People with large panes, upper floors or sloping roof glazing want clean windows without ladders or leaning out. They need a robotic window cleaner: a household machine that clings to the glass, wets it, wipes it and travels over it by itself. One person puts it on the pane and takes it off by a handle, sometimes while it is still clinging. It must work on framed panes and on glass that simply ends, at any slope up to vertical. It must clean close to the corners.

A fall could kill someone below. If the mains fails, the machine must stay on the glass until its owner can fetch it, and a safety rope backs it up. It works in damp air and summer heat.

It will be sold under several brand names at a middle price, so cost matters, but not above safety. An existing mains adapter and rope will be packed with it.

| Need | Target or limit |
|---|---|
| Yearly volume | 20,000 |
| Size on the pane, handle included | at most 270 × 270 × 100 mm |
| Mass without lead and rope | at most 1.5 kg |
| Adapter | 24 V, 3 A (72 W), barrel plug 5.5 × 2.1 mm |
| Water carried | 50 ml |
| Travel on a vertical wet pane | at least 55 mm/s |
| Pane edges | senses both a frame and a bare edge, and stays on |
| Hold after mains failure | 40 minutes |
| Pull on the handle | 100 N |
| Safety rope | 4 mm; a snatch of 550 N |
| Air | damp, up to 40 °C |

The designer's answer:

**1. What has to be held, and what has to be moved**

At the 1.5 kg limit the robot weighs 15 N. I allow 11 N for the drag of a wet cloth, so climbing takes about 26 N. The hold must exceed that with a good margin, yet the cloth must still slide.

A suction chamber fits this need. At 2,600 Pa over a sealed area of about 168 × 208 mm it gives 0.0026 × 168 × 208 = 91 N.

**2. Tracks for grip, a separate cloth for wiping**

Two turning cloth discs would be simpler. In a 270 mm width each is at most 135 mm across, and a disc of that radius stays (√2 − 1) × 67.5 = 28 mm short of a square corner. My square cloth, hollowed at its corners for the edge sensors, stays about 20 mm short, which is only a little better. What decides is that the discs' wet cloth would have to grip and slip at once.

I use a square cloth, 239 mm over its binding, around two rubber tracks. Wheels of the same height would touch only along lines. Each belt lays 55 × 16 mm on the glass. The tracks stand 133 mm apart, and unequal speeds steer.

**3. A cloth plate that floats**

If the cloth were fixed to the chassis, a swollen cloth would lift the tracks and take their load. The plate therefore slides 1 mm each way on four posts, pushed by four springs. An EPDM lip seals it to the chassis.

Springs and lip put about 15 N on the cloth, and the four feet take about 5 N. Some 71 N is left for the tracks. With an assumed friction of 0.8 they grip with 57 N, against the 26 N needed.

**4. A fan that sets the height**

The impeller is 76 mm across and turns at 17,000 rpm, so its rim runs at 68 m/s. The pressure wanted is about half of ρu² = 1.2 × 68² = 5,500 Pa, which is reasonable for backward blades. The load is 0.022 N m × 1,780 rad/s = 39 W, from a 50 W brushless motor.

The motor stands above the impeller on three rubber grommets and ends 58 mm above the glass. That sets the central hump at 64 mm and leaves low wings for tanks and battery. The strap brings the height to 89 mm, with about 20 mm for fingers.

The exhaust blows into the left wing and leaves through 14 slots. Together they have about twice the area of the fan's outlet.

**5. Track drives that hold without a brake**

- **Ratio:** a single-start worm on a 30-tooth wheel, then 30:12 and 24:12, gives 30 × 2.5 × 2 = 150 to 1.
- **Force:** 5.5 mN m × 150 × an estimated 0.39 efficiency = 0.32 N m. At the belt's 14.3 mm pitch radius that is 22 N a track, 44 N in all.
- **Speed:** 6,600 rpm / 150 = 44 rpm, or 66 mm/s.
- **Locking:** the worm's lead angle is 4.8°, so it should hold unpowered. With good grease the margin is thin. The controller therefore watches the motors' encoders whenever the tracks stand still on the glass, even after the button has cut the motors' current, and drives back any creep. The battery has about 5 W to spare for this.
- **Materials:** the worm is brass and its wheel acetal. The slower, harder-loaded gears are sintered steel.
- **Separation:** one wall of the drive case parts the wet belt tunnel from the greased gears. Only the output shaft passes from one to the other.
- **Bearings:** the output shaft, idler and road wheel run in sintered bronze bushes. A ball bearing takes the worm's thrust.
- **Tension:** an eccentric sleeve inside the idler tensions the belt and is clamped from outside.

**6. Feet that find the end of the glass**

A sprung foot at each corner stands 3 mm beyond the cloth. Over a bare edge it drops 3 mm and presses a switch. The robot can then run about another 50 mm before the cloth's opening reaches the edge, which is 0.75 s at full speed.

Against a frame the foot swings its 36 mm arm by up to 5°, and a V cam presses a second switch. The arm is glass-filled nylon, because bending would delay that switch. The foot's 30° flank lifts it back over the edge.

**7. Water without a pump**

Each wing holds a 25 ml tub. A felt cross reaches to within about 5 mm of the tub's floor and walls, so it finds most of the water at any tilt, and feeds a 16 mm piezo mesh disc behind a flared nozzle. This needs no pump or valve. A breather lets air in, and a foam gasket under the deck keeps spilt water outside.

**8. When the mains fails**

Four 18500 lithium cells, 14.8 V and 1.8 Ah, lie side by side in the free bay of the right wing. A converter first keeps the fan at full hold. The tracks stop, and suction then eases to 1,500 Pa. The tracks still grip with about 26 N against 15 N of weight.

This takes up to 24 W. Four slimmer 14500 cells hold 7.4 Wh, and I estimate that they would last 17 minutes. Forty minutes from 7.4 Wh would allow only 11 W and about 900 Pa, where the tracks would grip with about 9 N. I choose the stronger hold. Two layers of those 14 mm cells would be about 28 mm high under a deck with 22 mm of room.

To last 40 minutes at this hold, even with a fifth of its capacity lost to age, the pack needs 7.4 × 40 / 17 / 0.8 = 21.8 Wh. One layer of 18500 cells is 19 mm high and holds 14.8 × 1.8 = 26.6 Wh. After ageing, the surplus is (26.6 − 21.8) × 0.8 = 3.8 Wh. Through the converter that gives about 5 W over the 40 minutes for holding the tracks still, enough to drive them at their full 12 W for two fifths of the time. At full hold the fan's 50 W draws about 3.8 A, and the cells are chosen for 5 A.

An empty pack takes about five hours to charge at 6 W, so the controller lets the fan start only with a full one. If the mains returns while the robot still clings, the fan runs on, but the robot doesn't travel again until the pack is full.

A short press of the button stops the tracks but not the fan, because stopping the fan would drop the robot.

**9. Handle and rope**

The strap is TPU over a 20 × 0.8 mm spring steel core. Steel keepers catch the core's ends and bear on the surrounds and on bosses of the shell, so that both pass on the pull.

The rope is tied round a two-cell pier in the chassis. The mouth in the shell keeps its pull at most 6 mm above the floor, so 550 N × 6 mm / about 250 mm³ gives 13 MPa in the ABS.

**10. Wiring**

The main board surrounds the fan motor. Every lead ends there in a keyed plug. Supply, battery, fan and motor plugs differ in their number of ways. No lead crosses a moving joint. The button's lead is long enough to lift the shell, yet too short to reach the fan's rotor. Two pressure sensors plug into short tubes over the chamber.

**Making it at 20,000 a year**

- Shell, chassis, cases, fan housing and tanks: injection-moulded ABS, with at least 1° of draft on the outer walls of shell, chassis and tanks and 0.6° on most other faces. Two slides form the shell's spray ports.
- Impeller, shroud and corner arms: moulded PA6-GF30. Pulleys, feet and plungers: moulded acetal.
- Steel gears: pressed, sintered and hardened. Worms and output shafts: turned.
- Surrounds: die-cast zinc, chromed. Keepers and strap core: stamped.
- Cloth, hook sheet, felt and foam: die-cut. Caps and lip seal: press-moulded.
- Bought: motors, belts, bearings, bushes, mist discs, battery, switches, connectors and screws.

**Putting it together**

1. Build both drives: gears, motor and grease first, then the slack belt and track cover. Tension and clamp the belt.
2. Weld the shroud to the impeller and build the fan on its lid. Weld the tank lids over their wicks.
3. Fit service board, gaskets, drives, scroll and fan to the chassis.
4. Fit the corner units, lowering each arm over its standing plunger.
5. Add tanks, battery and main board, and plug in the leads.
6. Fit strap, button and jack to the shell, and screw it on from below.
7. Add springs, cloth plate, cloth and caps.

For service, the cloth peels off its hooks. Eight screws release the shell, once the cloth plate is off.

**Check against the brief**

- **Size:** met, 245 × 245 × 89 mm of the 270 × 270 × 100 mm allowed. It is about 250 mm wide with the feet swung out and 92 mm high with a foot dropped.
- **Mass:** not shown yet. The sum is about 1.42 kg with the pack's 0.15 kg, or 1.47 kg with water, against 1.5 kg. Wires and the small parts on the boards aren't in that sum, so they have to be added up and the robot has to be weighed.
- **Adapter:** its plug fits the 5.5 × 2.1 mm jack, but the 72 W limit isn't proven. Fan 50 W, tracks 12 W, charging up to 6 W, spray 3 W and electronics up to 2 W would make 73 W, so the controller charges only while the track motors are off, which leaves 67 W. With both tracks at their current limit the full sum would be about 80 W, so the controller also pauses the spray when the tracks draw more than their 12 W. That leaves 80 − 6 − 3 = 71 W but wets the glass less there. With only 1 W to spare, the real draw is to be measured, and the tracks' current limit lowered if it exceeds 72 W.
- **Water:** met, 2 × 25 ml carried. On nearly flat glass up to a third of it lies below the felt and isn't sprayed.
- **Speed:** 66 mm/s by calculation, against the 55 needed; grip on dirty wet glass to be tested.
- **Edges:** to be tested. I estimate that the frame switch closes after 2.4 of the foot's 3 mm.
- **Corners:** a weak spot. The feet take the cloth's corners, so about 20 mm stays unwiped, measured along the diagonal. Whether that is close enough is still to be asked of the buyer; if not, the feet and the cloth's hollows must shrink.
- **Hold after mains failure:** open. With a fifth of its capacity lost, the pack's 21.3 Wh lasts 17 × 21.3 / 7.4 = 49 minutes, or 40 if holding the tracks still takes 5 W. That leaves no margin on an estimate, and at 1,500 Pa the tracks need a friction of 15 / 32 = 0.47 on wet glass. The time, that draw and the grip are to be tested; if any is worse than estimated, the pack must grow, for more time or more suction.
- **Handle:** to be tested, above all the core's bending at its knees.
- **Rope:** the 4 mm rope passes through the 6 mm way behind the pier, whose 13 MPa is about a third of the 40 MPa that ABS bears. The stress in the 2 mm floor at its foot has yet to be calculated; the whole chassis is to be tested under a snatch.
- **Damp and 40 °C:** to be tested, with the worm's locking under fan vibration.
- **Volume:** met for moulding. 20,000 a year is 80 robots a working day, and one mould at about a minute a shot makes their 320 feet in 5.3 hours. Assembly time remains to be estimated. **Cost:** not costed; parts, tools and assembly must be priced before release.

design.py (build123d, millimetres) builds the pieces and their assembly, and ends with product, the parts list, where each made piece names the folder of its shop programs. Its other words: bodies: what moves as one, the first standing still; joins: how the copies of a body hold; joints: a tree, each at 0 in the pose drawn; stops: copies that meet at the end of a range; couples: gears, screws, belts and cables; followers: pushed along until they touch; rolls: how it runs on the floor; springs: their two ends; cables: drawn only; order: each copy with the way it comes from, and how far; show: about six seconds of the product at work; along: threaded on before the wire is fixed; bends: pressed aside as the other moves; carries: the load of its use; yearly: how many are made in a year; spec: the ratings, loads, sizes and flows of such a product; drives: what moves each axis; tools: tool points with their payload. Part 1 of 3:

FILE: design.py
"""Tracked window-cleaning robot with suction fan and two spray nozzles. The glass is z = 0; it travels along x."""

import math

from build123d import *


SIZE, HEIGHT = 245, 89
WALL, THIN, RIB = 2, 1.6, 1.2  # large shells, small shells, ribs
DRAFT, FINE_DRAFT = 1, 0.6  # outer walls; ribs, bosses and bores
LEAD_IN, GRIP = 0.4, 2.9  # chamfer of a seat, and the length over which it has no draft

# Thread-forming screws: pilot, clearance hole and boss
PILOT, CLEAR, BOSS = 2.3, 3.3, 6.2  # 2.9 mm
SMALL_PILOT, SMALL_CLEAR, SMALL_BOSS = 1.75, 2.6, 4.8  # 2.2 mm
WASHER_HEAD, SMALL_WASHER_HEAD = 8, 6.5
WELD_RIDGE = 0.3  # energy director of an ultrasonic weld, drawn before it melts

# Shell
DECK_W, DECK_R, DECK_Z, SKIRT_Z, EDGE_R = 238, 15, 37, 9, 1.2
HUMP_W, HUMP_Z, HUMP_R, HUMP_DRAFT, CREASE_R = 147, 64, 25, 2, 0.5
WINDOW_W, WINDOW_L, WINDOW_R, WINDOW_Y = 22, 40, 4, 80.5
PORT_D, PORT_Z = 18, 22
JACK_AT, JACK_D = (89.5, -73), 8
NOTCH_R, NOTCH_TOP_R, NOTCH_Z = 12, 9, 27
ROPE_X, ROPE_W, ROPE_Z = 20, 26, 21
SEAT_D, PIER_L, PIER_FILLET, ROPE_ROOM = 9.2, 18, 2, 6  # a screw's seat; the pier of the rope eye, and the way behind it
END_SCREW_Y, END_SCREW_Z, WING_SCREW_Z = 112, 46, 17
WING_SCREWS = [(s * x, y) for s in (1, -1) for x, y in ((78, END_SCREW_Y), (109, 19), (78, -END_SCREW_Y))]
END_SCREWS = [(ROPE_X, -END_SCREW_Y), (-ROPE_X, END_SCREW_Y)]
CEILING, DECK_CEILING = HUMP_Z - WALL, DECK_Z - WALL

# Strap, surrounds and button
STRAP_Y, STRAP_SPAN, STRAP_W, STRAP_T, SEAM_H, SEAM_T = -4, 137, 28, 4.6, 0.3, 1
KNEE_R, KNEE_ANGLE, KNEE_FLAT = 15, 70, 1.5
CORE_W, CORE_T, CORE_NECK, CORE_HEAD = 20, 0.8, 12, 4
SURROUND_W, SURROUND_L, SURROUND_R, SURROUND_RIM, SURROUND_PROUD = 36.5, 14, 4.5, 3.2, 1.5
KEEPER_W, KEEPER_L, KEEPER_T, KEEPER_PITCH, KEEPER_Z = 58, 15, 1.5, 49, 55.6
BUTTON_Y, BUTTON_D, BUTTON_PROUD = 99, 20, 0.4
KEY_BOARD_Z, KEY_SCREW_X, KEY, KEY_H, KEY_STROKE, KEY_PRELOAD = 55.6, 16, (5.9, 6, 3.7), 5, 1.3, 0.3
BUTTON_TRAVEL = KEY_STROKE - KEY_PRELOAD
STRAP_ENDS = [STRAP_Y + s * STRAP_SPAN / 2 for s in (1, -1)]

# Chassis
FLOOR_Z, FLOOR_TOP = 11, 13
CHASSIS_W, RIM_Z = 234.2, 16.5
GRILLE_R, GRILLE_PITCH, GRILLE_SLOT, GRILLE_RINGS, GRILLE_SPOKES, SPOKE_W = 34, 3.4, 1.7, 9, 8, 1.8
WELL_L, WELL_W = 95, 22
USB_AT, USB_COVER = (-33.5, 37), (10, 14)
USB_HOLE = (8.8, 11.2)  # passes a Micro-USB plug's grip, 8.5 x 10.6
USB_TETHER_Y, USB_COVER_T, NAIL_ROOM = -8.2, 1.6, 0.8
SQUEEZE, BARB, BARB_L = 0.25, 0.5, 1.3  # of a silicone plug, a side: in its hole and behind it
LENS_AT, LENS_W = (-43.5, 37), 6
VENTS, VENT_PITCH, VENT_L, VENT_W, VENT_AT = 14, 5, 22, 2.6, (-102, -28)
FRAME_W, FRAME_Z, FRAME_IN, FRAME_OUT, LOW_FRAME_Z = 1.4, 24, -14.5, 21, 20  # ribs on both sides of each track
TAPS, TAP_D, TAP_Z, TAP_SEAT, TUBE_D, BARB_D = [(49, 21), (-47, 15)], 7.4, 41, 33, 5, 3.2  # standpipes from both ends of the chamber

# Cloth and its floating plate
CLOTH_W, CLOTH_T, CLOTH_CORNER_R, OPENING, BINDING = 239, 4, 11, (112, 170), 2.5
HOOK_T, PLATE_Z, PLATE_FLOAT = 1, 5, 1
SEAL_R, SEAL_FOOT, LIP_R, LIP_PRELOAD, LIP_T, LIP_ANGLE = 6.6, 1.5, 14, 0.8, 1.1, 40  # radii about the guides
GUIDE_PITCH, GUIDE_D, GUIDE_HOLE, GUIDE_CUP_D, GUIDE_CUP_Z, TOWER_D, TOWER_Z = (144, 184), 6, 6.6, 12.6, 12, 17, 22
GUIDES = [(s * GUIDE_PITCH[0] / 2, t * GUIDE_PITCH[1] / 2) for s in (1, -1) for t in (1, -1)]
GUIDE_END_Z = GUIDE_CUP_Z - THIN - PLATE_FLOAT
PLATE_W, PLATE_TOP = CLOTH_W - 2 * BINDING, PLATE_Z + WALL
LIP_H = FLOOR_Z - PLATE_TOP + PLATE_FLOAT + LIP_PRELOAD  # the lip still presses with the plate on its lower stop

# Corner sensors: x runs outward along the diagonal from the foot's axis
FOOT_D, FOOT_H, FOOT_DOME_R, FOOT_FLANK, FOOT_DROP, FOOT_LIFT = 16, 11, 7, 30, 3, 1
POST_D, POST_TOP = 10, 26
FOOT_FLOOR, POST_Z, PLUNGER_PLAY = 4.4, 5.6, 0.15  # the post runs down into the foot, and guides a dropped plunger over 15
FOOT_AT = (SIZE - FOOT_D) / 2
PLUNGER_D, PLUNGER_Z, PLUNGER_SEAT, FLAG_Z, FLAG_T = 6.4, 2, 9, 21.7, 1.7
ARM_L, ARM_SWING, ARM_Z, ARM_SKIRT_Z, PIVOT_D, ARM_HUB_D = 36, 5, 15.5, 21, 6, 9
STOP_X, DROP_X, BUMP_X, CENTRE_X = -9, -13.6, -20, -28  # stop wall, both switches, centring spring
CENTRE_Z, CENTRE_L, CENTRE_D, FINGER_L, FINGER_SLOT = 16.2, 10, 4, 3.4, 2.5
CAM_ANGLE, CAM_H, ARM_FLOAT, ARM_FILLET = 42, 1.95, 0.15, 0.5
CORNER_BOARD_Z, CORNER_BOSS_Z, CORNER_SCREW, CORNER_PEG, CORNER_SOCKET = 14, 8.3, (-19.5, -11), (-13.6, 9.5), (-23.4, 11)
SWITCH, SWITCH_PIN_D, SWITCH_PIN_H, SWITCH_TRAVEL = (4.8, 8.6, 3), 1.6, 2, 1.7  # it closes at 0.5
ARM_CEILING = FLAG_Z + FLAG_T + FOOT_LIFT

# Tracks: y runs outboard from the middle of the belt
TRACK_PITCH, BELT_W, AXLE_Z = 133, 16, 18
BELT_PITCH, BELT_TEETH, PULLEY_TEETH, CORD_DEPTH = 5, 40, 18, 0.42  # T5 section
TOOTH_H, TOOTH_ROOT, TOOTH_TIP, TOOTH_PLAY = 1.2, 2.65, 1.8, 0.2
AXLE_D, AXLE_L, AXLE_TO, AXLE_BOSS_D, END_PLAY = 4, 28, 18, 7.2, 0.2
WHEEL_BUSH, SHAFT_BUSH, JOURNAL_BUSH, IDLER_BUSH = (4, 8, 12), (5, 8, 6), (3, 6, 4), (8, 11, 16)  # ISO 2795: bore, outside, length
BUSH_FLANGE_D, BUSH_FLANGE_T, HUB_WALL, TIGHT_IN_POM, TIGHT_IN_ABS, PIN_FIT = 12, 2, 1.7, 0.08, 0.06, 0.99
HUB_TO, HALF_HUB, HALF_GAP, FLANGE_D, FLANGE_T, RIM_BORE = 6.8, 6.4, 0.4, 31, 1, 22
ECCENTRIC, TENSION_SWING, CLAMP_R, LEVER_R, LEVER_ANGLE = 1, 28, 7.3, 10.4, 76  # it takes up 0.9 of belt either way
COVER_Y, MID_Y, MOTOR_Y, GEAR_COVER_Y = -11, 14, 36.5, 42  # inner faces of the case, and the motor's axis
CASE_Z, TUNNEL_FROM, TUNNEL_TO, TUNNEL_Z, CASE_WALL = 14.3, -48.5, 51, 37.4, 1.9
GEARBOX_FROM, GEARBOX_TO, GEARBOX_Z, SUMP, SUMP_Z = 19.3, 58.8, 45.4, (14, 7.2), 10
MODULE, PRESSURE_ANGLE, SHIFT, ROOT_FILLET, STEEL_BACKLASH, POM_BACKLASH = 0.6, 20, 0.3, 0.2, 0.05, 0.07
WHEEL_TEETH, PINION_TEETH, STEP_TEETH, OUTPUT_TEETH = 30, 12, 30, 24  # 30 x 2.5 x 2 = 150 to 1
OUTPUT_FROM, OUTPUT_W, STEP_FROM, STEP_W, WHEEL_W, STEP_ANGLE, WHEEL_ANGLE = 20.5, 6, 27, 7, 4, 28, 23
SHAFT_HEX, KNURL_D, SHAFT_PLAY, SHAFT_CHAMFER, GEAR_PIN_D, GEAR_PIN_L, STEP_PIN_FROM, WHEEL_PIN_FROM = 6, 4.7, 0.02, 0.3, 2, 24, 16.4, 18.4
WORM_D, WORM_L, WORM_GAP, WORM_CHAMFER, BEARING_D, BEARING_W, CRADLE_X, CRADLE_Z = 7.2, 11, 0.5, 1, 6, 3, 54.5, 36.2
MOTOR_X, MOTOR_L, MOTOR_D, MOTOR_FLATS, MOTOR_SHAFT = 27.4, 30.5, 24.2, 18.3, 2  # 280 frame with flats
MOTOR_NOSE_D, MOTOR_TAIL_D = 6.2, 10
FOOT_TAB_Z, FOOT_TAB_T, DRIVE_FEET = 25, 2.6, [(-55.5, 0), (58, 0), (66, 43)]
TRACK_COVER_SCREWS = [(-46.2, 35.2), (0, 41.2), (49.4, 38.4)]
GEAR_COVER_SCREWS = [(-1, 27), (14.8, 27), (33.6, 49.8), (55, 49.8)]
GEAR_COVER_PINS, PIN_D = [(6.9, 27), (44.3, 49.8)], 2.4
PIN_SLOT, PIN_SLOT_TURNS = 0.5, (0, 90)  # their slots in the case are so much longer than wide, and point at the gear pins
COVER_HOLE_L, GEAR_PIN_PLAY = 9, 0.08  # depth of the case's holes for the gear cover; room of a gear pin in that cover
GASKET_T = 2
WHEELBASE = (BELT_TEETH - PULLEY_TEETH) * BELT_PITCH / 2
PULLEY_R = PULLEY_TEETH * BELT_PITCH / (2 * math.pi) - CORD_DEPTH
PULLEY_AT, ROAD_WHEEL_AT, IDLER_AT = [(x * WHEELBASE / 2, AXLE_Z) for x in (1, 0, -1)]
AXLES = [ROAD_WHEEL_AT, (IDLER_AT[0], AXLE_Z + ECCENTRIC)]
CLAMP_AT = (IDLER_AT[0], AXLE_Z + ECCENTRIC + CLAMP_R)
HUB_FROM, THRUST_Y = HUB_TO + BUSH_FLANGE_T - WHEEL_BUSH[2], HALF_HUB + END_PLAY
SHAFT_D, JOURNAL_D, SHAFT_FROM, SHAFT_TO = SHAFT_BUSH[0], JOURNAL_BUSH[0], -HALF_HUB - JOURNAL_BUSH[2], OUTPUT_FROM + OUTPUT_W
STEP_PINION_FROM, WHEEL_FROM, WHEEL_TO = OUTPUT_FROM - 0.3, MOTOR_Y - WHEEL_W / 2, MOTOR_Y + WHEEL_W / 2

# Fan
IMPELLER_R, EYE_R, EYE_Z, TIP_Z, BACK_Z, BLADES, BLADE_SWEEP, FAN_HUB_D, FAN_HUB_Z = 38, 18.5, 23.6, 27, 34, 9, 55, 8.4, 27
SCROLL_R, SCROLL_STEP, OUTLET_X, OUTLET_W = 49.2, 2.4, -60, 26
SCROLL_FOOT_Z, SCROLL_Z, SCROLL_TOP, SKIRT_R, INLET_R, INLET_Z = 15, 21, 37, 35.6, 16, 25
FAN_SCREWS = [(37, 37), (39, -39), (-48, -4)]
FAN_GASKET, FAN_GASKET_T = (69, 80), 3
GROMMET_D, GROMMET_H, GROMMET_WAIST, GROMMET_POST_D, MOUNT_R, MOUNT_T = 10, 5.2, 7.4, 5.2, 23, 1.2
FAN_MOTOR_D, FAN_MOTOR_TOP, FAN_SHAFT_D = 35, 58, 4
LID_TOP = SCROLL_TOP + THIN
MOUNTS = [(MOUNT_R * math.cos(a), MOUNT_R * math.sin(a)) for a in map(math.radians, (60, 180, 300))]

# Tanks: x runs outward from the middle of the tub
TANK_X, TANK_Y, CAP_OFFSET = 87, 55, 2.4
TANK_W, TANK_L, TANK_R, TANK_TOP, TANK_WALL, TANK_LUG_X = 34, 56, 4, 30.7, 1.5, -22  # 25 ml to the filler
DISC_D, DISC_T, RING_D, RING_T, MESH_D, HOLDER_D, HOLDER_X, NOZZLE_PITCH, NOZZLE_END = 16, 0.8, 18.6, 3.2, 10, 22, 24, 30, 29.6
WICK_T, WICK_W, WICK_SLIDE, WICK_SQUEEZE, LEAD_SLOT = 5, 7, 4.6, 0.3, 3
BREATHER_Y, BREATHER_D, PATCH_D, PATCH_T = -10, 1.5, 8, 0.3
PAD_Z, CAP_W, CAP_L, CAP_T, CAP_Y, PIP_D, PIP_Y, TETHER_Y, TETHER_HEAD = 36, 15, 33, 1.8, 81.5, 7.6, 85.5, 64.4, 4
FILLER_Y, FILLER, TETHER_D = 74.5, (10, 8, 2.5), 2
LEDGE, TANK_GASKET_T = 3.8, 3.5  # round the pad, under the deck
TANK_LID_Z = TANK_TOP + WELD_RIDGE
SEAT_X = TANK_W / 2 + 0.2 + TANK_WALL
NOZZLE_SEAT = SEAT_X + RING_T - 0.5  # it squeezes the silicone ring

# Battery, boards and plugs
BATTERY_AT, BATTERY, BATTERY_PAD, PAD_X = (84.5, -23.7), (55, 75, 19), (26, 44, 2.5), 91
BOARD_W, BOARD_Z, BOARD_T, SMALL_BOARD_T, BOARD_HOLE_D, BOARD_PITCH = 112, 46, 1.6, 1.2, 56, 60
BOARD_SCREWS = [(s * BOARD_PITCH / 2, t * BOARD_PITCH / 2) for s in (1, -1) for t in (1, -1)]
SERVICE_Z, SERVICE_SCREWS, SERVICE_SOCKET = 18.5, [(-35, 46.2), (-53, 44)], (-54, 25)
SERVICE_OUTLINE = [(-60.5, 25), (-38, 25), (-28.5, 30.5), (-28.5, 50), (-60.5, 50)]
KEY_OUTLINE, KEY_SOCKET = (40, 28, -5.5), (-20, -12.5)  # width, length and offset from the button; its socket
CORNER_OUTLINE = [(-10.8, -10), (-10.8, 11.5), (-14.8, 15.5), (-23.4, 15.5), (-23.4, -14.5), (-15.3, -14.5)]
SERIES = {"PH": (2, 5.9, 6, 5.5), "GH": (1.25, 4.5, 4.05, 4.25)}  # JST side-entry headers: pitch, end width, depth, height
PLUG_OUT, PLUG_GRIP, SET_IN = 2, 0.04, 0.8  # a plug stands out of its socket and grips in it; the socket stands back from the edge
EDGE = BOARD_W / 2
SOCKETS = {  # on the main board: series, ways, the middle of the mouth, and the way it faces. Supply, battery, fan and motors differ in ways
    "supply": ("PH", 4, (EDGE, -26), 0), "battery": ("PH", 5, (EDGE, -10), 0),
    "fan": ("PH", 7, (EDGE, 9), 0), "rear motor": ("PH", 6, (-24, EDGE), 90), "front motor": ("PH", 6, (24, -EDGE), 270),
    "right nozzle": ("PH", 2, (EDGE, 33), 0), "left nozzle": ("PH", 2, (-EDGE, 33), 180),
    "rear right": ("GH", 3, (EDGE, 46), 0), "rear left": ("GH", 3, (-EDGE, 46), 180),
    "front left": ("GH", 3, (-EDGE, -46), 180), "front right": ("GH", 3, (EDGE, -46), 0),
    "button": ("GH", 6, (-43, EDGE), 90), "service": ("GH", 6, (-EDGE, 2), 180)}
SENSOR_W, SENSOR_H, SENSOR_BARB = 7, 3.4, 6.4

# Supply plug
PLUG_D, PLUG_H, PLUG_ARM_D, PLUG_ARM_Z, PLUG_ARM_L, RELIEF_L, RELIEF_RIBS, LEAD_D = 11.5, 20, 10, 14, 14, 14, 4, 3.3
JACK_FLANGE = 2

# Coil springs: wire, outside diameter, active coils, free length, fitted length
SPRINGS = {"plate": (0.6, 9, 4, 15, TOWER_Z - GUIDE_CUP_Z), "foot": (0.3, 3.2, 16, 23, ARM_CEILING - PLUNGER_SEAT), "centring": (0.6, CENTRE_D, 7, 12.5, CENTRE_L)}

BASE = (Align.CENTER, Align.CENTER, Align.MIN)
CUT = Mode.SUBTRACT
CORNER_NAMES = ["rear right", "rear left", "front left", "front right"]
CORNERS = [Rot(0, 0, 90 * k) * Pos(FOOT_AT, FOOT_AT) * Rot(0, 0, 45) for k in range(4)]
DRIVE_NAMES = ["rear", "front"]
DRIVES = [Rot(0, 0, turn) * Pos(0, TRACK_PITCH / 2) for turn in (0, 180)]
TANKS = [Pos(TANK_X, TANK_Y), Pos(-TANK_X, TANK_Y) * Rot(0, 0, 180)]


def level(z):
    return Plane.XY.offset(z)


def across(y):
    """A plane square to the axles: it is sketched in x and z, and a positive extrusion goes inboard."""
    return Plane.XZ.offset(-y)


def lean(height, draft=FINE_DRAFT):
    return abs(height) * math.tan(math.radians(draft))


def polar(r, degrees, centre=(0, 0)):
    return centre[0] + r * math.cos(math.radians(degrees)), centre[1] + r * math.sin(math.radians(degrees))


def peg(d, root, tip, mode=Mode.ADD, draft=FINE_DRAFT):
    """A drafted boss, or a cored hole, along z: d across at its tip."""
    radii = [d / 2 + lean(tip - root, draft), d / 2]
    with Locations((0, 0, min(root, tip))):
        Cone(*(radii if tip > root else radii[::-1]), abs(tip - root), align=BASE, mode=mode)


def rod(d, start, end, mode=Mode.ADD):
    with Locations((0, 0, min(start, end))):
        Cylinder(d / 2, abs(end - start), align=BASE, mode=mode)


def bore(d, mouth, bottom, drafted_for=0):
    """A hole along z with its lead-in; it is d across from the depth at which its draft ends."""
    inward = math.copysign(1, bottom - mouth)
    if drafted_for < abs(bottom - mouth):
        rod(d, mouth, bottom, CUT)
    if drafted_for:
        peg(d, mouth, mouth + inward * drafted_for, CUT)
    peg(d + 2 * lean(max(drafted_for - LEAD_IN, 0)), mouth, mouth + inward * LEAD_IN, CUT, 40)


def pilot(d, mouth, bottom):
    """A drafted hole for a thread-forming screw: d across in the middle of the thread."""
    depth = abs(bottom - mouth)
    bore(d - 2 * lean(depth - min(depth / 2, d)), mouth, bottom, depth)


def drafted(outline, plane, depth, mode=Mode.ADD, draft=FINE_DRAFT):
    """An outline, laid on the plane and extruded to either side, narrowing as it goes."""
    with BuildPart(mode=Mode.PRIVATE) as tool:
        extrude(outline, abs(depth), taper=draft)
    add(plane * (tool.part if depth > 0 else tool.part.mirror(Plane.XY)), mode=mode)


def block(w, l, root, tip, r=0, mode=Mode.ADD, draft=FINE_DRAFT):
    """A drafted rib, pad or pocket along z: w by l at its root."""
    with BuildSketch() as outline:
        RectangleRounded(w, l, r) if r else Rectangle(w, l)
    drafted(outline.sketch, level(root), tip - root, mode, draft)


def pin_slot(w, mouth, bottom):
    """A drafted slot along x with its lead-in, for a locating pin: w wide at the depth of one width."""
    with BuildSketch() as slot:
        SlotCenterToCenter(PIN_SLOT, w + 2 * lean(w))
    drafted(slot.sketch, level(mouth), bottom - mouth, CUT)
    with BuildSketch() as lead_in:
        SlotCenterToCenter(PIN_SLOT, w + 2 * lean(w - LEAD_IN) + 2 * lean(LEAD_IN, 40))
    drafted(lead_in.sketch, level(mouth), math.copysign(LEAD_IN, bottom - mouth), CUT, 40)


def rib(x0, x1, y0, y1, top):
    """A rib on the chassis floor, along x or y."""
    with Locations(((x0 + x1) / 2, (y0 + y1) / 2)):
        block(abs(x1 - x0) + FRAME_W, abs(y1 - y0) + FRAME_W, FLOOR_TOP, top)


# ---- Shell, strap and button


def skin(inset=0):
    """The outside of deck and hump, or the room that lies so far inside it."""
    flare = lean(DECK_Z - SKIRT_Z, DRAFT) - inset
    with BuildPart() as body:
        with BuildSketch(level(SKIRT_Z)):
            RectangleRounded(DECK_W + 2 * flare, DECK_W + 2 * flare, DECK_R + flare)
        extrude(amount=HUMP_Z, taper=DRAFT)
        with BuildSketch(Plane.XZ) as section:
            with Locations((0, DECK_Z - inset)):
                Trapezoid(HUMP_W - 2 * inset, HUMP_Z - DECK_Z, 90 - HUMP_DRAFT, align=(Align.CENTER, Align.MIN))
                Rectangle(2 * DECK_W, DECK_Z, align=(Align.CENTER, Align.MAX))
            fillet(section.vertices().group_by(Axis.Y)[-1], HUMP_R - inset)
            fillet([v for v in section.vertices().group_by(Axis.Y)[1] if abs(v.X) < HUMP_W], CREASE_R + inset)
        extrude(amount=DECK_W, both=True, mode=Mode.INTERSECT)
        if not inset:
            sides = [f for f in body.faces() if 0 < f.normal_at().Z < 0.02 and f.bounding_box().min.Z < SKIRT_Z + 1]
            fillet([e for f in sides for e in f.edges() if e.bounding_box().min.Z > DECK_Z - 1], EDGE_R)
    return body.part


def shell_notches():
    """Room for the corner posts to swing, and the mouth of the rope eye."""
    with BuildPart() as notches:
        with Locations(*CORNERS), Locations((0, 0, SKIRT_Z)):
            Cone(NOTCH_R, NOTCH_TOP_R, NOTCH_Z - SKIRT_Z, align=BASE)
        with BuildSketch(Plane.XZ.offset(DECK_W / 2 - 3)) as mouth:
            with Locations((ROPE_X, SKIRT_Z)):
                Trapezoid(ROPE_W, ROPE_Z - SKIRT_Z, 85, align=(Align.CENTER, Align.MIN))
            fillet(mouth.vertices().group_by(Axis.Y)[-1], 4)
        extrude(amount=6)
    return notches.part


def shell_windows():
    with BuildPart() as windows:
        with Locations((TANK_X, WINDOW_Y), (-TANK_X, WINDOW_Y)):
            block(WINDOW_W, WINDOW_L, DECK_Z + 0.1, DECK_CEILING, WINDOW_R, draft=DRAFT)
        with Locations(JACK_AT):
            rod(JACK_D + 0.2, DECK_CEILING, DECK_Z + 0.1)
        with Locations((0, BUTTON_Y)):
            peg(BUTTON_D + 0.5, HUMP_Z + 0.1, CEILING)
        with Locations(*[(0, y) for y in STRAP_ENDS]):
            block(SURROUND_W + 0.4, SURROUND_L + 0.4, HUMP_Z + 0.1, CEILING, SURROUND_R + 0.2)
    return windows.part


def make_shell():
    with BuildPart() as shell:
        add(skin())
        add(skin(WALL), mode=CUT)
        # screw bosses, each tied to its wall
        for seats, z, top in ((WING_SCREWS, WING_SCREW_Z, DECK_CEILING), (END_SCREWS, END_SCREW_Z, CEILING)):
            for x, y in seats:
                reach = DECK_W / 2 - WALL / 2 - max(abs(x), abs(y))
                with Locations(Location((x, y), 90 * round(math.degrees(math.atan2(y, x)) / 90))):
                    peg(BOSS, top + 0.5, z)
                    with Locations((reach / 2, 0)):
                        block(reach, RIB + 0.2, top + 0.5, z + 2)
                    pilot(PILOT, z, top)
        with Locations(*[(s * KEEPER_PITCH / 2, y) for y in STRAP_ENDS for s in (1, -1)]):
            peg(BOSS, CEILING, KEEPER_Z)
            pilot(PILOT, KEEPER_Z, CEILING + 0.8)
        with Locations((KEY_SCREW_X, BUTTON_Y), (-KEY_SCREW_X, BUTTON_Y)):
            peg(SMALL_BOSS, CEILING, KEY_BOARD_Z + SMALL_BOARD_T)
            pilot(SMALL_PILOT, KEY_BOARD_Z + SMALL_BOARD_T, CEILING + 0.8)
        # ribs that spread the strap's pull
        with Locations(*[(s * KEEPER_PITCH / 2, STRAP_Y) for s in (1, -1)]):
            block(RIB, STRAP_SPAN - BOSS + 1.5, CEILING, CEILING - 3)
        # ribs that press on the battery's pad
        with Locations((PAD_X, BATTERY_AT[1])), GridLocations(1, 14, 1, 3):
            block(BATTERY_PAD[0] - 4, RIB, DECK_CEILING, FLOOR_TOP + BATTERY[2] + 0.7 * BATTERY_PAD[2])
        add(shell_notches(), mode=CUT)
        add(shell_windows(), mode=CUT)
        with Locations(*[(s * DECK_W / 2, TANK_Y, PORT_Z) for s in (1, -1)]):
            Cylinder(PORT_D / 2, 3 * WALL, rotation=(0, 90, 0), mode=CUT)
    return shell.part


CROWN_ANGLE = 90 - KNEE_ANGLE
CROWN_R = (STRAP_SPAN / 2 - KNEE_R + polar(KNEE_R, KNEE_ANGLE)[0] - polar(KNEE_FLAT, CROWN_ANGLE)[0]) / polar(1, KNEE_ANGLE)[0]
CROWN_Z = HEIGHT - STRAP_T / 2
KNEE_Z = CROWN_Z - CROWN_R + polar(CROWN_R - KNEE_R, KNEE_ANGLE)[1] - polar(KNEE_FLAT, CROWN_ANGLE)[1]
NECK_FROM, NECK_TO = KEEPER_Z - KEEPER_T - 0.2, KEEPER_Z + 0.2
CORE_END, SLEEVE_END = NECK_FROM - CORE_HEAD, KEEPER_Z + 1.5


def strap_line(end):
    """The middle of the strap: leg, knee, crown, knee, leg."""
    x, y = polar(CROWN_R, KNEE_ANGLE, (0, CROWN_Z - CROWN_R))
    with BuildLine(Plane.YZ) as line:
        for side, start in ((1, 0), (-1, 180)):
            knee = (side * (STRAP_SPAN / 2 - KNEE_R), KNEE_Z)
            Line((side * STRAP_SPAN / 2, end), (side * STRAP_SPAN / 2, KNEE_Z))
            CenterArc(knee, KNEE_R, start, side * KNEE_ANGLE)
            Line(polar(KNEE_R, start + side * KNEE_ANGLE, knee), (side * x, y))
        ThreePointArc((x, y), (0, CROWN_Z), (-x, y))
    return line.wire()


def make_strap_core():
    path = strap_line(CORE_END)
    with BuildPart() as core:
        with BuildSketch(Plane(origin=(0, STRAP_SPAN / 2, CORE_END))):
            Rectangle(CORE_W, CORE_T)
        sweep(path=path)
        with Locations((0, 0, NECK_FROM)), GridLocations(CORE_W, STRAP_SPAN, 2, 2):
            Box(CORE_W - CORE_NECK, 2 * CORE_T, NECK_TO - NECK_FROM, align=BASE, mode=CUT)
    return core.part


def make_strap():
    path = strap_line(SLEEVE_END)
    with BuildPart() as strap:
        with BuildSketch(Plane(origin=(0, STRAP_SPAN / 2, SLEEVE_END))):
            RectangleRounded(STRAP_W - 2 * SEAM_H, STRAP_T, 1.7)
            SlotOverall(STRAP_W, SEAM_T)  # a seam stands out along each edge
            Rectangle(CORE_W, CORE_T, mode=CUT)
        sweep(path=path)
    return strap.part


def make_surround():
    flange_z, top = CEILING - RIB, HUMP_Z + SURROUND_PROUD
    slot_w, slot_l = SURROUND_W - 2 * SURROUND_RIM, SURROUND_L - 2 * SURROUND_RIM
    with BuildPart() as surround:
        block(SURROUND_W, SURROUND_L, CEILING, top, SURROUND_R, draft=2)
        block(SURROUND_W + 3, SURROUND_L + 3, flange_z, CEILING, SURROUND_R + 1.5, draft=2)
        block(slot_w + 3.2, slot_l + 3.2, flange_z, KEEPER_Z, 3.4, draft=2)
        fillet(surround.faces().filter_by(Plane.XY).sort_by(Axis.Z)[1].inner_wires()[0].edges(), 0.5)
        for end in (top, KEEPER_Z):
            flare = 2 * lean(end - flange_z, 3)
            block(slot_w + flare, slot_l + flare, end, flange_z, 1.8 + flare / 2, CUT, 3)
        fillet(surround.edges().group_by(Axis.Z)[-1], 1.1)
    return surround.part


def make_keeper():  # a fork that takes the core's neck
    with BuildPart() as keeper:
        with BuildSketch():
            RectangleRounded(KEEPER_W, KEEPER_L, 3)
            with Locations((0, KEEPER_L / 2 - CORE_T)):
                RectangleRounded(CORE_NECK + 0.6, KEEPER_L, 0.6, mode=CUT)
            with GridLocations(KEEPER_PITCH, 1, 2, 1):
                Circle(CLEAR / 2, mode=CUT)
        extrude(amount=KEEPER_T)
    return keeper.part


KEY_TOP = KEY_BOARD_Z + SMALL_BOARD_T + KEY_H - KEY_PRELOAD  # the key holds the button against the shell


def make_button():
    top = HUMP_Z + BUTTON_PROUD
    with BuildPart() as button:
        peg(BUTTON_D, CEILING, top, draft=DRAFT)
        fillet(button.edges().sort_by(Axis.Z)[-1], 0.5)
        peg(BUTTON_D + 3, CEILING - RIB, CEILING)
        peg(BUTTON_D - 3, CEILING - RIB, top - THIN, CUT, DRAFT)
        peg(4, top - THIN, KEY_TOP, draft=DRAFT)
    return button.part


# ---- Chassis


def corner_outline(w):
    """A square with its corners cut back to the stop walls."""
    with BuildSketch() as outline:
        Rectangle(w, w)
        diagonal = 2 * (FOOT_AT * math.sqrt(2) + STOP_X) - (CHASSIS_W - w)
        Rectangle(diagonal, diagonal, rotation=45, mode=Mode.INTERSECT)
    return outline.sketch


PIER_Y = -END_SCREW_Y + (PIER_L - SEAT_D) / 2


def rope_pier():
    """The rope is tied round it. It is a beam of two cells, deep along the pull, between the floor and the shell's front screw."""
    flare = 2 * lean(END_SCREW_Z - FLOOR_TOP)
    with BuildPart() as pier:
        with Locations((ROPE_X, PIER_Y)):
            block(SEAT_D + flare, PIER_L + flare, FLOOR_TOP, END_SCREW_Z, (SEAT_D + flare) / 2 - 0.1)
            with Locations((0, PIER_FILLET, FLOOR_Z)):
                Box(ROPE_W, PIER_L + 2 * ROPE_ROOM, WALL, align=BASE)
        fillet([e for e in pier.edges() if abs(e.center().Z - FLOOR_TOP) < 0.01 and abs(e.center().X - ROPE_X) < SEAT_D and abs(e.center().Y - PIER_Y) < PIER_L / 2 + 1], PIER_FILLET)
        with Locations((ROPE_X, PIER_Y + (PIER_L - SEAT_D) / 2)):
            peg(SEAT_D - 2 * WALL, END_SCREW_Z, FLOOR_TOP, CUT)
        Box(CHASSIS_W, CHASSIS_W - 0.4, 2 * END_SCREW_Z, mode=Mode.INTERSECT)
    return pier.part


def make_chassis():
    bay_l = PIER_Y + PIER_L / 2 + ROPE_ROOM + CHASSIS_W / 2
    with BuildSketch() as bay:
        with Locations((ROPE_X, -CHASSIS_W / 2)):
            RectangleRounded(ROPE_W + 2 * THIN, 2 * (bay_l + THIN), ROPE_W / 2 - 3)
        Rectangle(CHASSIS_W, CHASSIS_W - 0.4, mode=Mode.INTERSECT)
    with BuildPart() as chassis:
        drafted(corner_outline(CHASSIS_W), level(FLOOR_Z), RIM_Z - FLOOR_Z, draft=DRAFT)
        drafted(corner_outline(CHASSIS_W - 2 * THIN), level(RIM_Z), FLOOR_TOP - RIM_Z, CUT, DRAFT)
        # rim and floor give way to the nozzles; a bay leads the rope round its pier
        with Locations(*TANKS), Locations((HOLDER_X + 4, 0)):
            block(16, NOZZLE_PITCH + 10, RIM_Z, FLOOR_TOP, 0, CUT, 3)
            block(2 * (HOLDER_X + 6 - TANK_W / 2), HOLDER_D - 6, FLOOR_TOP, FLOOR_Z, 1, CUT, 3)
        # a frame of ribs takes the vacuum's 90 N to the feet of the drives
        (left, _), (right, _), _ = DRIVE_FEET
        beside, far = TRACK_PITCH / 2 + FRAME_IN, -TANK_X - TANK_LUG_X
        with Locations(*DRIVES):
            rib(left, right, FRAME_IN, FRAME_IN, FRAME_Z)
            rib(left, GEARBOX_FROM - 4.5, FRAME_OUT, FRAME_OUT, FRAME_Z)
            rib(left, left, FRAME_IN, FRAME_OUT, FRAME_Z)
            rib(right, right, FRAME_IN, MID_Y - 2, FRAME_Z)
        rib(-left, -left, -beside, beside, FRAME_Z)
        rib(far, far, -beside, beside, LOW_FRAME_Z)  # it stays under the fan's outlet
        for y in (beside, -beside):
            rib(far, left, y, y, FRAME_Z)
        drafted(bay.sketch, level(FLOOR_TOP), ROPE_Z - FLOOR_TOP, draft=DRAFT)
        with Locations((ROPE_X, -CHASSIS_W / 2)):
            block(ROPE_W, 2 * bay_l, ROPE_Z, FLOOR_TOP, ROPE_W / 2 - 3 - THIN, CUT)
        add(rope_pier())
        # counterbored seats for the shell's screws
        for seats, z in ((WING_SCREWS, WING_SCREW_Z), (END_SCREWS, END_SCREW_Z)):
            with Locations(*seats):
                peg(SEAT_D - 0.2 * (z == END_SCREW_Z), FLOOR_TOP, z)
                peg(BOSS, FLOOR_Z, z - WALL, CUT)
                rod(CLEAR, z - WALL, z, CUT)
        # spring towers and guide posts of the cloth plate
        with Locations(*GUIDES):
            peg(TOWER_D - 0.2, FLOOR_TOP, TOWER_Z + THIN)
            peg(TOWER_D - 2 * THIN, FLOOR_Z, TOWER_Z, CUT)
            peg(GUIDE_D - 0.2, TOWER_Z, GUIDE_END_Z)
            pilot(PILOT, GUIDE_END_Z, GUIDE_END_Z + 8)
            peg(3, TOWER_Z + THIN, GUIDE_END_Z + 8 + THIN, CUT)
        # corner units: stop wall, board seat, spring cradle and pivot
        with Locations(*CORNERS):
            with Locations((STOP_X - THIN / 2 - 0.1, 0)):
                block(THIN - 0.2, 21, FLOOR_TOP, ARM_CEILING)
                block(2 * THIN, POST_D + 2 * lean(ARM_L + STOP_X - THIN, ARM_SWING) + 0.3, ARM_CEILING, ARM_SKIRT_Z - 0.4, 0, CUT)
                block(2 * THIN, 11.2, ARM_CEILING, FLAG_Z - FOOT_DROP, 0, CUT)
            with Locations(CORNER_SCREW):
                peg(SMALL_BOSS, FLOOR_TOP, CORNER_BOARD_Z)
                peg(SMALL_BOSS, FLOOR_Z, CORNER_BOSS_Z)
                pilot(SMALL_PILOT, CORNER_BOARD_Z, CORNER_BOSS_Z)
            with Locations(CORNER_PEG):
                peg(3.4, FLOOR_TOP, CORNER_BOARD_Z)
                peg(1.8, CORNER_BOARD_Z, CORNER_BOARD_Z + SMALL_BOARD_T)
            with Locations(((DROP_X + BUMP_X) / 2, 0)):
                block(10, RIB, FLOOR_TOP, CORNER_BOARD_Z)
            with Locations((CENTRE_X, 0)):  # the cradle holds the spring by itself; the arm's fingers pass through its slotted ends
                top = CENTRE_Z + CENTRE_D / 2
                block(CENTRE_D + 0.4 + 2 * RIB, CENTRE_L + 2 * RIB + 0.4, FLOOR_TOP, top)
                block(CENTRE_D + 0.4, CENTRE_L + 0.08, top, FLOOR_TOP, 0, CUT)
                block(CENTRE_D + 0.4 + 2 * LEAD_IN, CENTRE_L + 2 * LEAD_IN, top, top - 1, 0, CUT, 30)
                block(FINGER_SLOT, CENTRE_L + 4 * RIB, top, FLOOR_TOP, 0, CUT)
                block(RIB, CENTRE_L - 3, FLOOR_TOP, CENTRE_Z - CENTRE_D / 2 - 0.05)
            with Locations((-ARM_L, 0)):
                peg(PIVOT_D + 3.4, FLOOR_TOP, ARM_Z)
                peg(PIVOT_D - 0.2, ARM_Z, POST_TOP + ARM_FLOAT)
                pilot(PILOT, POST_TOP + ARM_FLOAT, POST_TOP - 7.5)
                peg(3, FLOOR_Z, POST_TOP - 7.5 - THIN, CUT)
        # bosses for drives, fan, tanks and service board: blind, as most stand in the vacuum
        with Locations(*DRIVES), Locations(*DRIVE_FEET):
            peg(BOSS + 1.2, FLOOR_TOP, FOOT_TAB_Z)
            peg(SMALL_BOSS, FOOT_TAB_Z, FOOT_TAB_Z + FOOT_TAB_T - 0.3)
            pilot(PILOT, FOOT_TAB_Z + FOOT_TAB_T - 0.3, FLOOR_TOP + 0.5)
        for seats, z in ((FAN_SCREWS, SCROLL_TOP - WALL), ([(s * (TANK_X + TANK_LUG_X), TANK_Y) for s in (1, -1)], TANK_TOP - WALL)):
            with Locations(*seats):
                peg(BOSS, FLOOR_TOP, z)
                pilot(PILOT, z, FLOOR_TOP)
        with Locations(*SERVICE_SCREWS):
            peg(SMALL_BOSS, FLOOR_TOP, SERVICE_Z)
            pilot(SMALL_PILOT, SERVICE_Z, FLOOR_TOP - 0.5)
        # each standpipe sheathes a short silicone tube, into which a sensor's barb plugs
        with Locations(*TAPS):
            peg(TAP_D, FLOOR_TOP, TAP_Z)
            bore(TUBE_D - 0.2, TAP_Z, TAP_SEAT, TAP_Z - TAP_SEAT)
            peg(BARB_D, TAP_SEAT, FLOOR_TOP, CUT)
            rod(1.2, FLOOR_Z, FLOOR_TOP, CUT)
        # the floor closes each gearbox: a sump for the output gear, which the cloth hides, and room for the shaft's boss
        with Locations(*DRIVES):
            with Locations((PULLEY_AT[0], OUTPUT_FROM + OUTPUT_W / 2)):
                block(SUMP[0] + 2.6, SUMP[1] + 2.6, FLOOR_Z, SUMP_Z - 1.5, 2, draft=3)
                block(*SUMP, FLOOR_TOP, SUMP_Z, 0.7, CUT, 3)
            with Locations((PULLEY_AT[0], MID_Y - 2.8)):
                block(8, 6, FLOOR_TOP, FLOOR_Z + RIB, 0, CUT, 3)
        # nests for the tanks and the battery
        for at, (w, l), z in (((TANK_X, TANK_Y), (TANK_W - 0.5, TANK_L - 0.5), RIM_Z), ((-TANK_X, TANK_Y), (TANK_W - 0.5, TANK_L - 0.5), RIM_Z), (BATTERY_AT, BATTERY[:2], FLOOR_TOP + 7)):
            with Locations(at):
                with GridLocations(1, l + RIB + 0.4, 1, 2):
                    block(w / 2, RIB, FLOOR_TOP, z)
                with GridLocations(w + RIB + 0.4, l * 0.74, 2, 2):
                    block(RIB, 5, FLOOR_TOP, z)
        with BuildSketch(level(FLOOR_Z)):
            for k in range(GRILLE_RINGS):
                Circle(GRILLE_R - k * GRILLE_PITCH)
                Circle(GRILLE_R - k * GRILLE_PITCH - GRILLE_SLOT, mode=CUT)
            with PolarLocations(0, GRILLE_SPOKES // 2, angular_range=180):
                Rectangle(3 * GRILLE_R, SPOKE_W, mode=CUT)
            with GridLocations(1, TRACK_PITCH, 1, 2):
                RectangleRounded(WELL_L, WELL_W, 1)
            with Locations(USB_AT):
                RectangleRounded(*USB_HOLE, 1)
                with Locations((0, USB_TETHER_Y)):
                    Circle(TETHER_D / 2)
            with Locations(LENS_AT):
                RectangleRounded(LENS_W, LENS_W, 0.5)
            with Locations(VENT_AT), GridLocations(1, VENT_PITCH, 1, VENTS):
                SlotOverall(VENT_L, VENT_W)
        extrude(amount=WALL, mode=CUT)
    return chassis.part


def make_lens():
    with BuildPart() as lens:
        block(LENS_W - 0.2, LENS_W - 0.2, FLOOR_TOP, FLOOR_Z, 0.5)
        block(LENS_W + 2.4, LENS_W + 2.4, FLOOR_TOP, FLOOR_TOP + RIB, 1)
    return lens.part


def soft_plug(w, l, r, face, wall):
    """A silicone plug for a hole w by l through a wall: it is squeezed in the hole, and its barb catches behind the wall."""
    behind = face + wall + math.copysign(0.2, wall)
    block(w + 2 * SQUEEZE, l + 2 * SQUEEZE, face, behind, r + SQUEEZE, draft=0)
    block(w + 2 * BARB, l + 2 * BARB, behind, behind + math.copysign(BARB_L, wall), r + BARB, draft=25)


def tether(face, wall):
    """A barbed silicone stem that stays in its hole while the plug is open."""
    behind = face + wall + math.copysign(0.2, wall)
    rod(TETHER_D + SQUEEZE, face, behind)
    peg(TETHER_D - 0.2, behind, behind + math.copysign(BARB_L, wall), draft=30)


def make_usb_cover():
    with BuildPart() as cover:
        block(*USB_COVER, FLOOR_Z, FLOOR_Z - USB_COVER_T, 1, draft=3)
        with Locations((0, USB_TETHER_Y)):
            peg(TETHER_HEAD - 0.4, FLOOR_Z, FLOOR_Z - 1, draft=3)
            tether(FLOOR_Z, WALL)
        with Locations((0, USB_COVER[1] / 2)):  # room for a fingernail, which peels it from that end
            block(USB_COVER[0] + 2, 2, FLOOR_Z, FLOOR_Z - NAIL_ROOM, 0, CUT, 10)
        soft_plug(*USB_HOLE, 1, FLOOR_Z, WALL)
        block(USB_HOLE[0] - 2, USB_HOLE[1] - 2, FLOOR_TOP + WALL, FLOOR_Z, 0.6, CUT)
    return cover.part


# ---- Cloth and its plate


def cloth_outline(grow=0):
    """The frame round the chamber, with hollow corners; grow adds the binding."""
    with BuildSketch() as outline:
        Rectangle(PLATE_W + 2 * grow, PLATE_W + 2 * grow)
        with GridLocations(2 * FOOT_AT + 4, 2 * FOOT_AT + 4, 2, 2):
            Circle(CLOTH_CORNER_R + 3 + BINDING - grow, mode=CUT)
        fillet(outline.vertices(), 1.5 + grow)
        RectangleRounded(OPENING[0] + 2 * (BINDING - grow), OPENING[1] + 2 * (BINDING - grow), 2.5 + BINDING - grow, mode=CUT)
    return outline.sketch


def make_cloth():
    with BuildPart() as cloth:
        extrude(cloth_outline(), CLOTH_T)
    return cloth.part


def binding(which):
    bands = (cloth_outline(BINDING) - cloth_outline()).faces().sort_by(SortBy.AREA)
    with BuildPart() as band:
        extrude(bands[which], CLOTH_T + HOOK_T, dir=(0, 0, 1))
        free = [f.outer_wire() if which else f.inner_wires()[0] for f in band.faces().filter_by(Axis.Z)]
        fillet([e for w in free for e in w.edges()], 2)
    return band.part


def make_inner_binding():
    return binding(0)


def make_outer_binding():
    return binding(1)


def make_hook_sheet():
    with BuildPart() as sheet:
        extrude(cloth_outline(), HOOK_T)
        with Locations(*GUIDES):
            rod(GUIDE_CUP_D - 2 * RIB, 0, HOOK_T, CUT)
    return sheet.part


def seal_outline(r):
    """It runs round the four guides."""
    with BuildSketch() as outline:
        RectangleRounded(GUIDE_PITCH[0] + 2 * r, GUIDE_PITCH[1] + 2 * r, r)
    return outline.sketch


def seal_hollow(mode=CUT):
    drafted(seal_outline(LIP_R - LIP_T), level(LIP_H), SEAL_FOOT - LIP_H, mode, LIP_ANGLE)
    extrude(seal_outline(SEAL_R), SEAL_FOOT, mode=mode)


def make_plate_seal():  # a lip that leans outward, so that the air outside presses it on the chassis; drawn free
    with BuildPart() as seal:
        drafted(seal_outline(LIP_R), level(LIP_H), -LIP_H, draft=LIP_ANGLE)
        seal_hollow()
    return seal.part


def make_cloth_plate():
    rib_top = FLOOR_Z - PLATE_FLOAT
    with BuildPart() as plate:
        extrude(level(PLATE_Z) * cloth_outline(), WALL)
        # ribs outside the seal, which are also the upper stop; the exhaust passes between them
        with GridLocations(2 * 102, 30, 2, 6):
            block(24, RIB + 0.2, PLATE_TOP, rib_top)
        with GridLocations(30, 2 * 112.5, 4, 2):
            block(RIB + 0.2, 7, PLATE_TOP, rib_top)
        with Locations(*GUIDES):
            peg(GUIDE_CUP_D, PLATE_TOP, GUIDE_CUP_Z)
            peg(GUIDE_CUP_D - 2 * THIN, PLATE_Z, GUIDE_CUP_Z - THIN, CUT)
            bore(GUIDE_HOLE, GUIDE_CUP_Z, GUIDE_CUP_Z - THIN)
    return plate.part


# ---- Corner sensors

SWITCH_Z = CORNER_BOARD_Z + SMALL_BOARD_T
SWITCH_TOP = SWITCH_Z + SWITCH[2]


def make_foot():
    """A dome whose flank is flat enough to lift a dropped foot back over the pane's edge."""
    blend = polar(FOOT_DOME_R, FOOT_FLANK - 90, (0, FOOT_DOME_R))
    r = FOOT_D / 2 - lean(FOOT_H - FOOT_DROP, DRAFT)
    shoulder = (r, blend[1] + lean(r - blend[0], FOOT_FLANK))
    with BuildPart() as foot:
        with BuildSketch(Plane.XZ) as section:
            with BuildLine():
                TangentArc((0, 0), blend, tangent=(1, 0))
                Polyline(blend, shoulder, (FOOT_D / 2, FOOT_H), (0, FOOT_H), (0, 0))
            make_face()
            fillet(section.vertices().sort_by_distance((*shoulder, 0))[0], 1.5)
        revolve(axis=Axis.Z)
        # cored to take the post, and welded to the plunger; the shear joint is drawn as melted
        peg(FOOT_D - 2 * THIN - 0.4, FOOT_H, FOOT_FLOOR, CUT, DRAFT)
        bore(PLUNGER_D, FOOT_FLOOR, PLUNGER_Z)
    return foot.part


def make_plunger():  # it is parted along its axis, so that it needs no taper
    top = FLAG_Z + FLAG_T
    with BuildPart() as plunger:
        rod(PLUNGER_D, PLUNGER_Z, top)
        chamfer(plunger.edges().filter_by(GeomType.CIRCLE), LEAD_IN)
        with BuildSketch(level(FLAG_Z)):
            with Locations((-PLUNGER_D / 4, 0)):
                Rectangle(-DROP_X - PLUNGER_D / 4, 3, align=(Align.MAX, Align.CENTER))
            with Locations((DROP_X + 1.5, 0)):
                RectangleRounded(7.4, 5.8, 1)
        extrude(amount=FLAG_T)
        plunger_cores()
    return plunger.part


def plunger_cores(mode=CUT):
    peg(SPRINGS["foot"][1] + 0.3, FLAG_Z + FLAG_T, PLUNGER_SEAT, mode, 0.5)
    peg(3, PLUNGER_Z, PLUNGER_SEAT - THIN, mode)


def arm_pocket(w, l):
    """A pocket in the arm's underside, with round inside corners."""
    with BuildPart(mode=Mode.PRIVATE) as tool:
        block(w, l, ARM_SKIRT_Z, ARM_CEILING, ARM_FILLET + 0.2)
        fillet(tool.edges().group_by(Axis.Z)[-1], ARM_FILLET)
    add(tool.part, mode=CUT)

def make_corner_arm():
    box_w, box_l, finger_z = CENTRE_D + 0.4 + 2 * RIB, CENTRE_L + 2 * FINGER_L + 0.2, CENTRE_Z - CENTRE_D / 2 + 0.2
    apex = SWITCH_TOP + SWITCH_PIN_H + SWITCH_PIN_D / 2 * (1 / polar(1, CAM_ANGLE)[0] - 1)
    cam_w = lean(CAM_H, 90 - CAM_ANGLE)
    with BuildPart() as arm:
        for end in (POST_Z, POST_TOP):
            peg(POST_D - 2 * lean(end - ARM_SKIRT_Z), ARM_SKIRT_Z, end)
        fillet(arm.edges().sort_by(Axis.Z)[-1], 1.5)
        peg(4, POST_TOP, NOTCH_Z - ARM_FLOAT)  # it slides under the shell, which takes the thrust of the foot's spring
        with Locations((-ARM_L / 2 - 0.5, 0)):
            block(ARM_L - 1, POST_D - 0.4, ARM_SKIRT_Z, POST_TOP)
        with Locations((CENTRE_X, 0)):
            block(box_w + 0.2, box_l, ARM_SKIRT_Z, POST_TOP)
        for end in (ARM_Z, POST_TOP):
            with Locations((-ARM_L, 0)):
                peg(ARM_HUB_D - 2 * lean(end - ARM_SKIRT_Z), ARM_SKIRT_Z, end)
        with Locations((-ARM_L, 0)):
            peg(PIVOT_D + 0.1, ARM_Z, POST_TOP, CUT)
            peg(PIVOT_D + 0.2, ARM_Z, ARM_Z + LEAD_IN, CUT, 40)
        # sleeve, slot and channel for the plunger and its flag
        bore(PLUNGER_D + PLUNGER_PLAY, POST_Z, ARM_CEILING, ARM_CEILING - POST_Z)
        with Locations((-POST_D / 2, 0)):
            block(POST_D, 3.7, POST_Z, ARM_CEILING, 0, CUT)
            block(POST_D - 1, 3.7 + 2 * LEAD_IN, POST_Z, POST_Z + 1, 0, CUT, 30)
        start, end = -POST_D / 2 - 0.4, CENTRE_X + box_w / 2 + 0.1
        with Locations(((start + end) / 2, 0)):
            arm_pocket(start - end, POST_D - 3)
        # two pointed fingers take the ends of the centring spring, and a rib keeps it down; the V cam of the bump switch
        with Locations((CENTRE_X, 0)):
            arm_pocket(CENTRE_D + 0.4, box_l - 2 * RIB - 0.4)
            block(CENTRE_D - 0.6, RIB, ARM_CEILING, CENTRE_Z + CENTRE_D / 2 + 0.2)
            with GridLocations(1, CENTRE_L + FINGER_L - 0.08, 1, 2):
                block(RIB + 0.2, FINGER_L, ARM_CEILING, finger_z)
        with BuildSketch(Plane.YZ.offset(CENTRE_X)):
            for side in (1, -1):
                heel, toe = side * (CENTRE_L / 2 + 0.1), side * (CENTRE_L / 2 + FINGER_L - 0.2)
                Polygon(*[(heel, finger_z), (heel + side * 0.8, FLOOR_TOP + 0.3), (toe - side * 0.2, FLOOR_TOP + 0.3), (toe, finger_z)][::side], align=None)
        extrude(amount=RIB / 2 - 0.05, both=True)
        with Locations((BUMP_X, 0)):
            block(THIN + 0.2, POST_D - 2.4, ARM_CEILING, apex - CAM_H)
        with BuildSketch(Plane.YZ.offset(BUMP_X)):
            Polygon((-cam_w, apex - CAM_H), (cam_w, apex - CAM_H), (0, apex), align=None)
        extrude(amount=THIN, both=True, mode=CUT)
    return arm.part


# ---- Track drives. Wheels are built about z, which points outboard


STEP_AT = polar(MODULE * (PINION_TEETH + OUTPUT_TEETH) / 2, STEP_ANGLE, PULLEY_AT)
WHEEL_AT = polar(MODULE * (PINION_TEETH + STEP_TEETH) / 2, WHEEL_ANGLE, STEP_AT)
WORM_Z, WORM_LEAD, WORM_FROM = WHEEL_AT[1] + (MODULE * WHEEL_TEETH + WORM_D) / 2, math.pi * MODULE, WHEEL_AT[0] - WORM_L / 2
BEARING_X = GEARBOX_TO - BEARING_W
GEAR_PINS = [(STEP_AT, STEP_PIN_FROM), (WHEEL_AT, WHEEL_PIN_FROM)]


def gear_outline(teeth, shift, backlash, turn):
    """Involute teeth with rounded roots, each flank as one arc; a tooth points along turn."""
    r, pressure = MODULE * teeth / 2, math.radians(PRESSURE_ANGLE)
    root, base, tip = r - MODULE * (1.25 - shift), r * math.cos(pressure), r + MODULE * (1 + shift)
    low = root + ROOT_FILLET

    def half(radius):
        roll = math.acos(min(base / radius, 1))
        thickness = MODULE * (math.pi / 2 + 2 * shift * math.tan(pressure)) - backlash
        return math.degrees(thickness / (2 * r) + math.tan(pressure) - pressure - math.tan(roll) + roll)

    start, edges = max(base, low), []
    for k in range(teeth):
        a, b = turn + 360 * k / teeth, turn + 360 * (k + 1) / teeth
        rising, falling = ([polar(x, a + side * half(x)) for x in (start, (start + tip) / 2, tip)] for side in (-1, 1))
        gap = [polar(low, a + half(low)), polar(root, (a + b) / 2), polar(low, b - half(low))]
        edges += [Edge.make_three_point_arc(*rising), Edge.make_line(rising[-1], falling[-1]), Edge.make_three_point_arc(*falling[::-1]), Edge.make_three_point_arc(*gap)]
        if base > low:
            edges += [Edge.make_line(falling[0], gap[0]), Edge.make_line(gap[-1], polar(start, b - half(start)))]
    return Face(Wire(edges))


def pulley_outline(r):
    """T5 grooves; one points along x."""
    points = []
    for k in range(PULLEY_TEETH):
        for depth, w, side in ((0, TOOTH_ROOT, -1), (TOOTH_H + 0.15, TOOTH_TIP - 0.1, -1), (TOOTH_H + 0.15, TOOTH_TIP - 0.1, 1), (0, TOOTH_ROOT, 1)):
            points.append(polar(r - depth, 360 * k / PULLEY_TEETH + side * math.degrees((w + 2 * TOOTH_PLAY) / 2 / (r - depth))))
    lands = [Edge.make_three_point_arc(points[4 * k - 1], polar(r, 360 * (k - 0.5) / PULLEY_TEETH), points[4 * k]) for k in range(PULLEY_TEETH)]
    return Face(Wire(lands + [Edge.make_line(points[k], points[k + 1]) for k in range(len(points)) if k % 4 < 3]))


TEETH_END = BELT_W / 2 + 0.3


def pulley_half(hub_d):
    """Two of them meet inside the belt, so that it has a flange at both edges. The teeth are straight, with a lead-in."""
    with BuildPart() as half:
        extrude(level(HALF_GAP) * pulley_outline(PULLEY_R), TEETH_END - HALF_GAP)
        with BuildSketch(Plane.XZ):
            Polygon((PULLEY_R - 1, 0), (PULLEY_R + 1, 0), (PULLEY_R + 1, 3), align=None)
        revolve(axis=Axis.Z, mode=CUT)
        rod(FLANGE_D, TEETH_END, TEETH_END + FLANGE_T)
        peg(RIM_BORE, TEETH_END + FLANGE_T, HALF_GAP + WALL, CUT)
        peg(hub_d, HALF_GAP + WALL, HALF_HUB)
        peg(hub_d, HALF_GAP, 0, draft=20)
    return half.part


def make_drive_pulley():
    with BuildPart() as pulley:
        add(pulley_half(SHAFT_HEX + 2 * WALL + 0.4))
        with BuildSketch():
            RegularPolygon(SHAFT_HEX / 2 + 0.03, 6, major_radius=False)
        extrude(amount=HALF_HUB, mode=CUT)
        for end, way in ((0, 1), (HALF_HUB, -1)):
            peg(SHAFT_HEX, end, end + way * 0.7, CUT, 40)
    return pulley.part


def make_idler():  # both halves are pressed on one bush
    with BuildPart() as idler:
        add(pulley_half(IDLER_BUSH[1] + 2 * HUB_WALL))
        bore(IDLER_BUSH[1] - TIGHT_IN_POM, 0, HALF_HUB)
    return idler.part


def make_road_wheel():  # it runs on the tips of the belt's teeth, between the flanges of its neighbours
    half, web = BELT_W / 2 - 3 * END_PLAY, 1
    with BuildPart() as wheel:
        for end in (-half, half):
            peg(2 * (PULLEY_R - TOOTH_H - lean(end)), 0, end)
        for way, hub_end in ((-1, HUB_FROM), (1, HUB_TO)):
            peg(RIM_BORE - 0.4, way * half, web + way * WALL / 2, CUT)
            peg(WHEEL_BUSH[1] + 2 * HUB_WALL, web + way * WALL / 2, hub_end)
        bore(WHEEL_BUSH[1] - TIGHT_IN_POM, HUB_TO, HUB_FROM)
    return wheel.part


def make_tensioner():
    """The idler runs on this sleeve, which is eccentric on its axle. A screw through the case's slot swings it, and clamps it at 15 N of belt tension."""
    collar, lever, pivot = IDLER_BUSH[2] - HALF_HUB + END_PLAY, MID_Y - WALL, (0, -ECCENTRIC)
    with BuildSketch() as sector:  # wide enough to cover the slot at any setting
        with BuildLine():
            rim = CenterArc(pivot, LEVER_R, -90 - LEVER_ANGLE, 2 * LEVER_ANGLE)
            Polyline(rim @ 1, (0, 0), rim @ 0)
        make_face()
        Circle(IDLER_BUSH[0] / 2 + 0.8)
    with BuildPart() as sleeve:
        rod(IDLER_BUSH[0] - 0.04, -HALF_HUB, collar)
        chamfer(sleeve.edges().sort_by(Axis.Z)[0], 0.2)
        peg(IDLER_BUSH[0] + 1.3, lever, collar)
        extrude(level(lever) * sector.sketch, WALL, dir=(0, 0, 1))
        with Locations((0, -ECCENTRIC - CLAMP_R)):
            peg(SMALL_BOSS - 0.2, lever, THRUST_Y + 0.4)
        tensioner_holes()
    return sleeve.part


def tensioner_holes(mode=CUT):
    with Locations((0, -ECCENTRIC)):  # its waist bears on the axle under the middle of the belt
        rod(AXLE_D + 0.04, -GRIP / 2, GRIP / 2, mode)
        for end, waist in ((-HALF_HUB, -GRIP / 2), (MID_Y, GRIP / 2)):
            peg(AXLE_D + 0.04, end, waist, mode)
    with Locations((0, -ECCENTRIC - CLAMP_R)):
        peg(SMALL_PILOT - 0.06, MID_Y, THRUST_Y + 0.4, mode)


def belt_place(s):
    """Where the belt's inner face lies s along its cord from the end of the drive pulley, and the way outward."""
    bend, r = PULLEY_TEETH * BELT_PITCH / 2, PULLEY_R + CORD_DEPTH
    laps, s = divmod(s + bend / 2, bend + WHEELBASE)
    turn = -90 + math.degrees(min(s, bend) / r)
    return Rot(0, 0, 180 * laps) * Location(polar(PULLEY_R, turn, (WHEELBASE / 2 - max(s - bend, 0), 0)), turn)
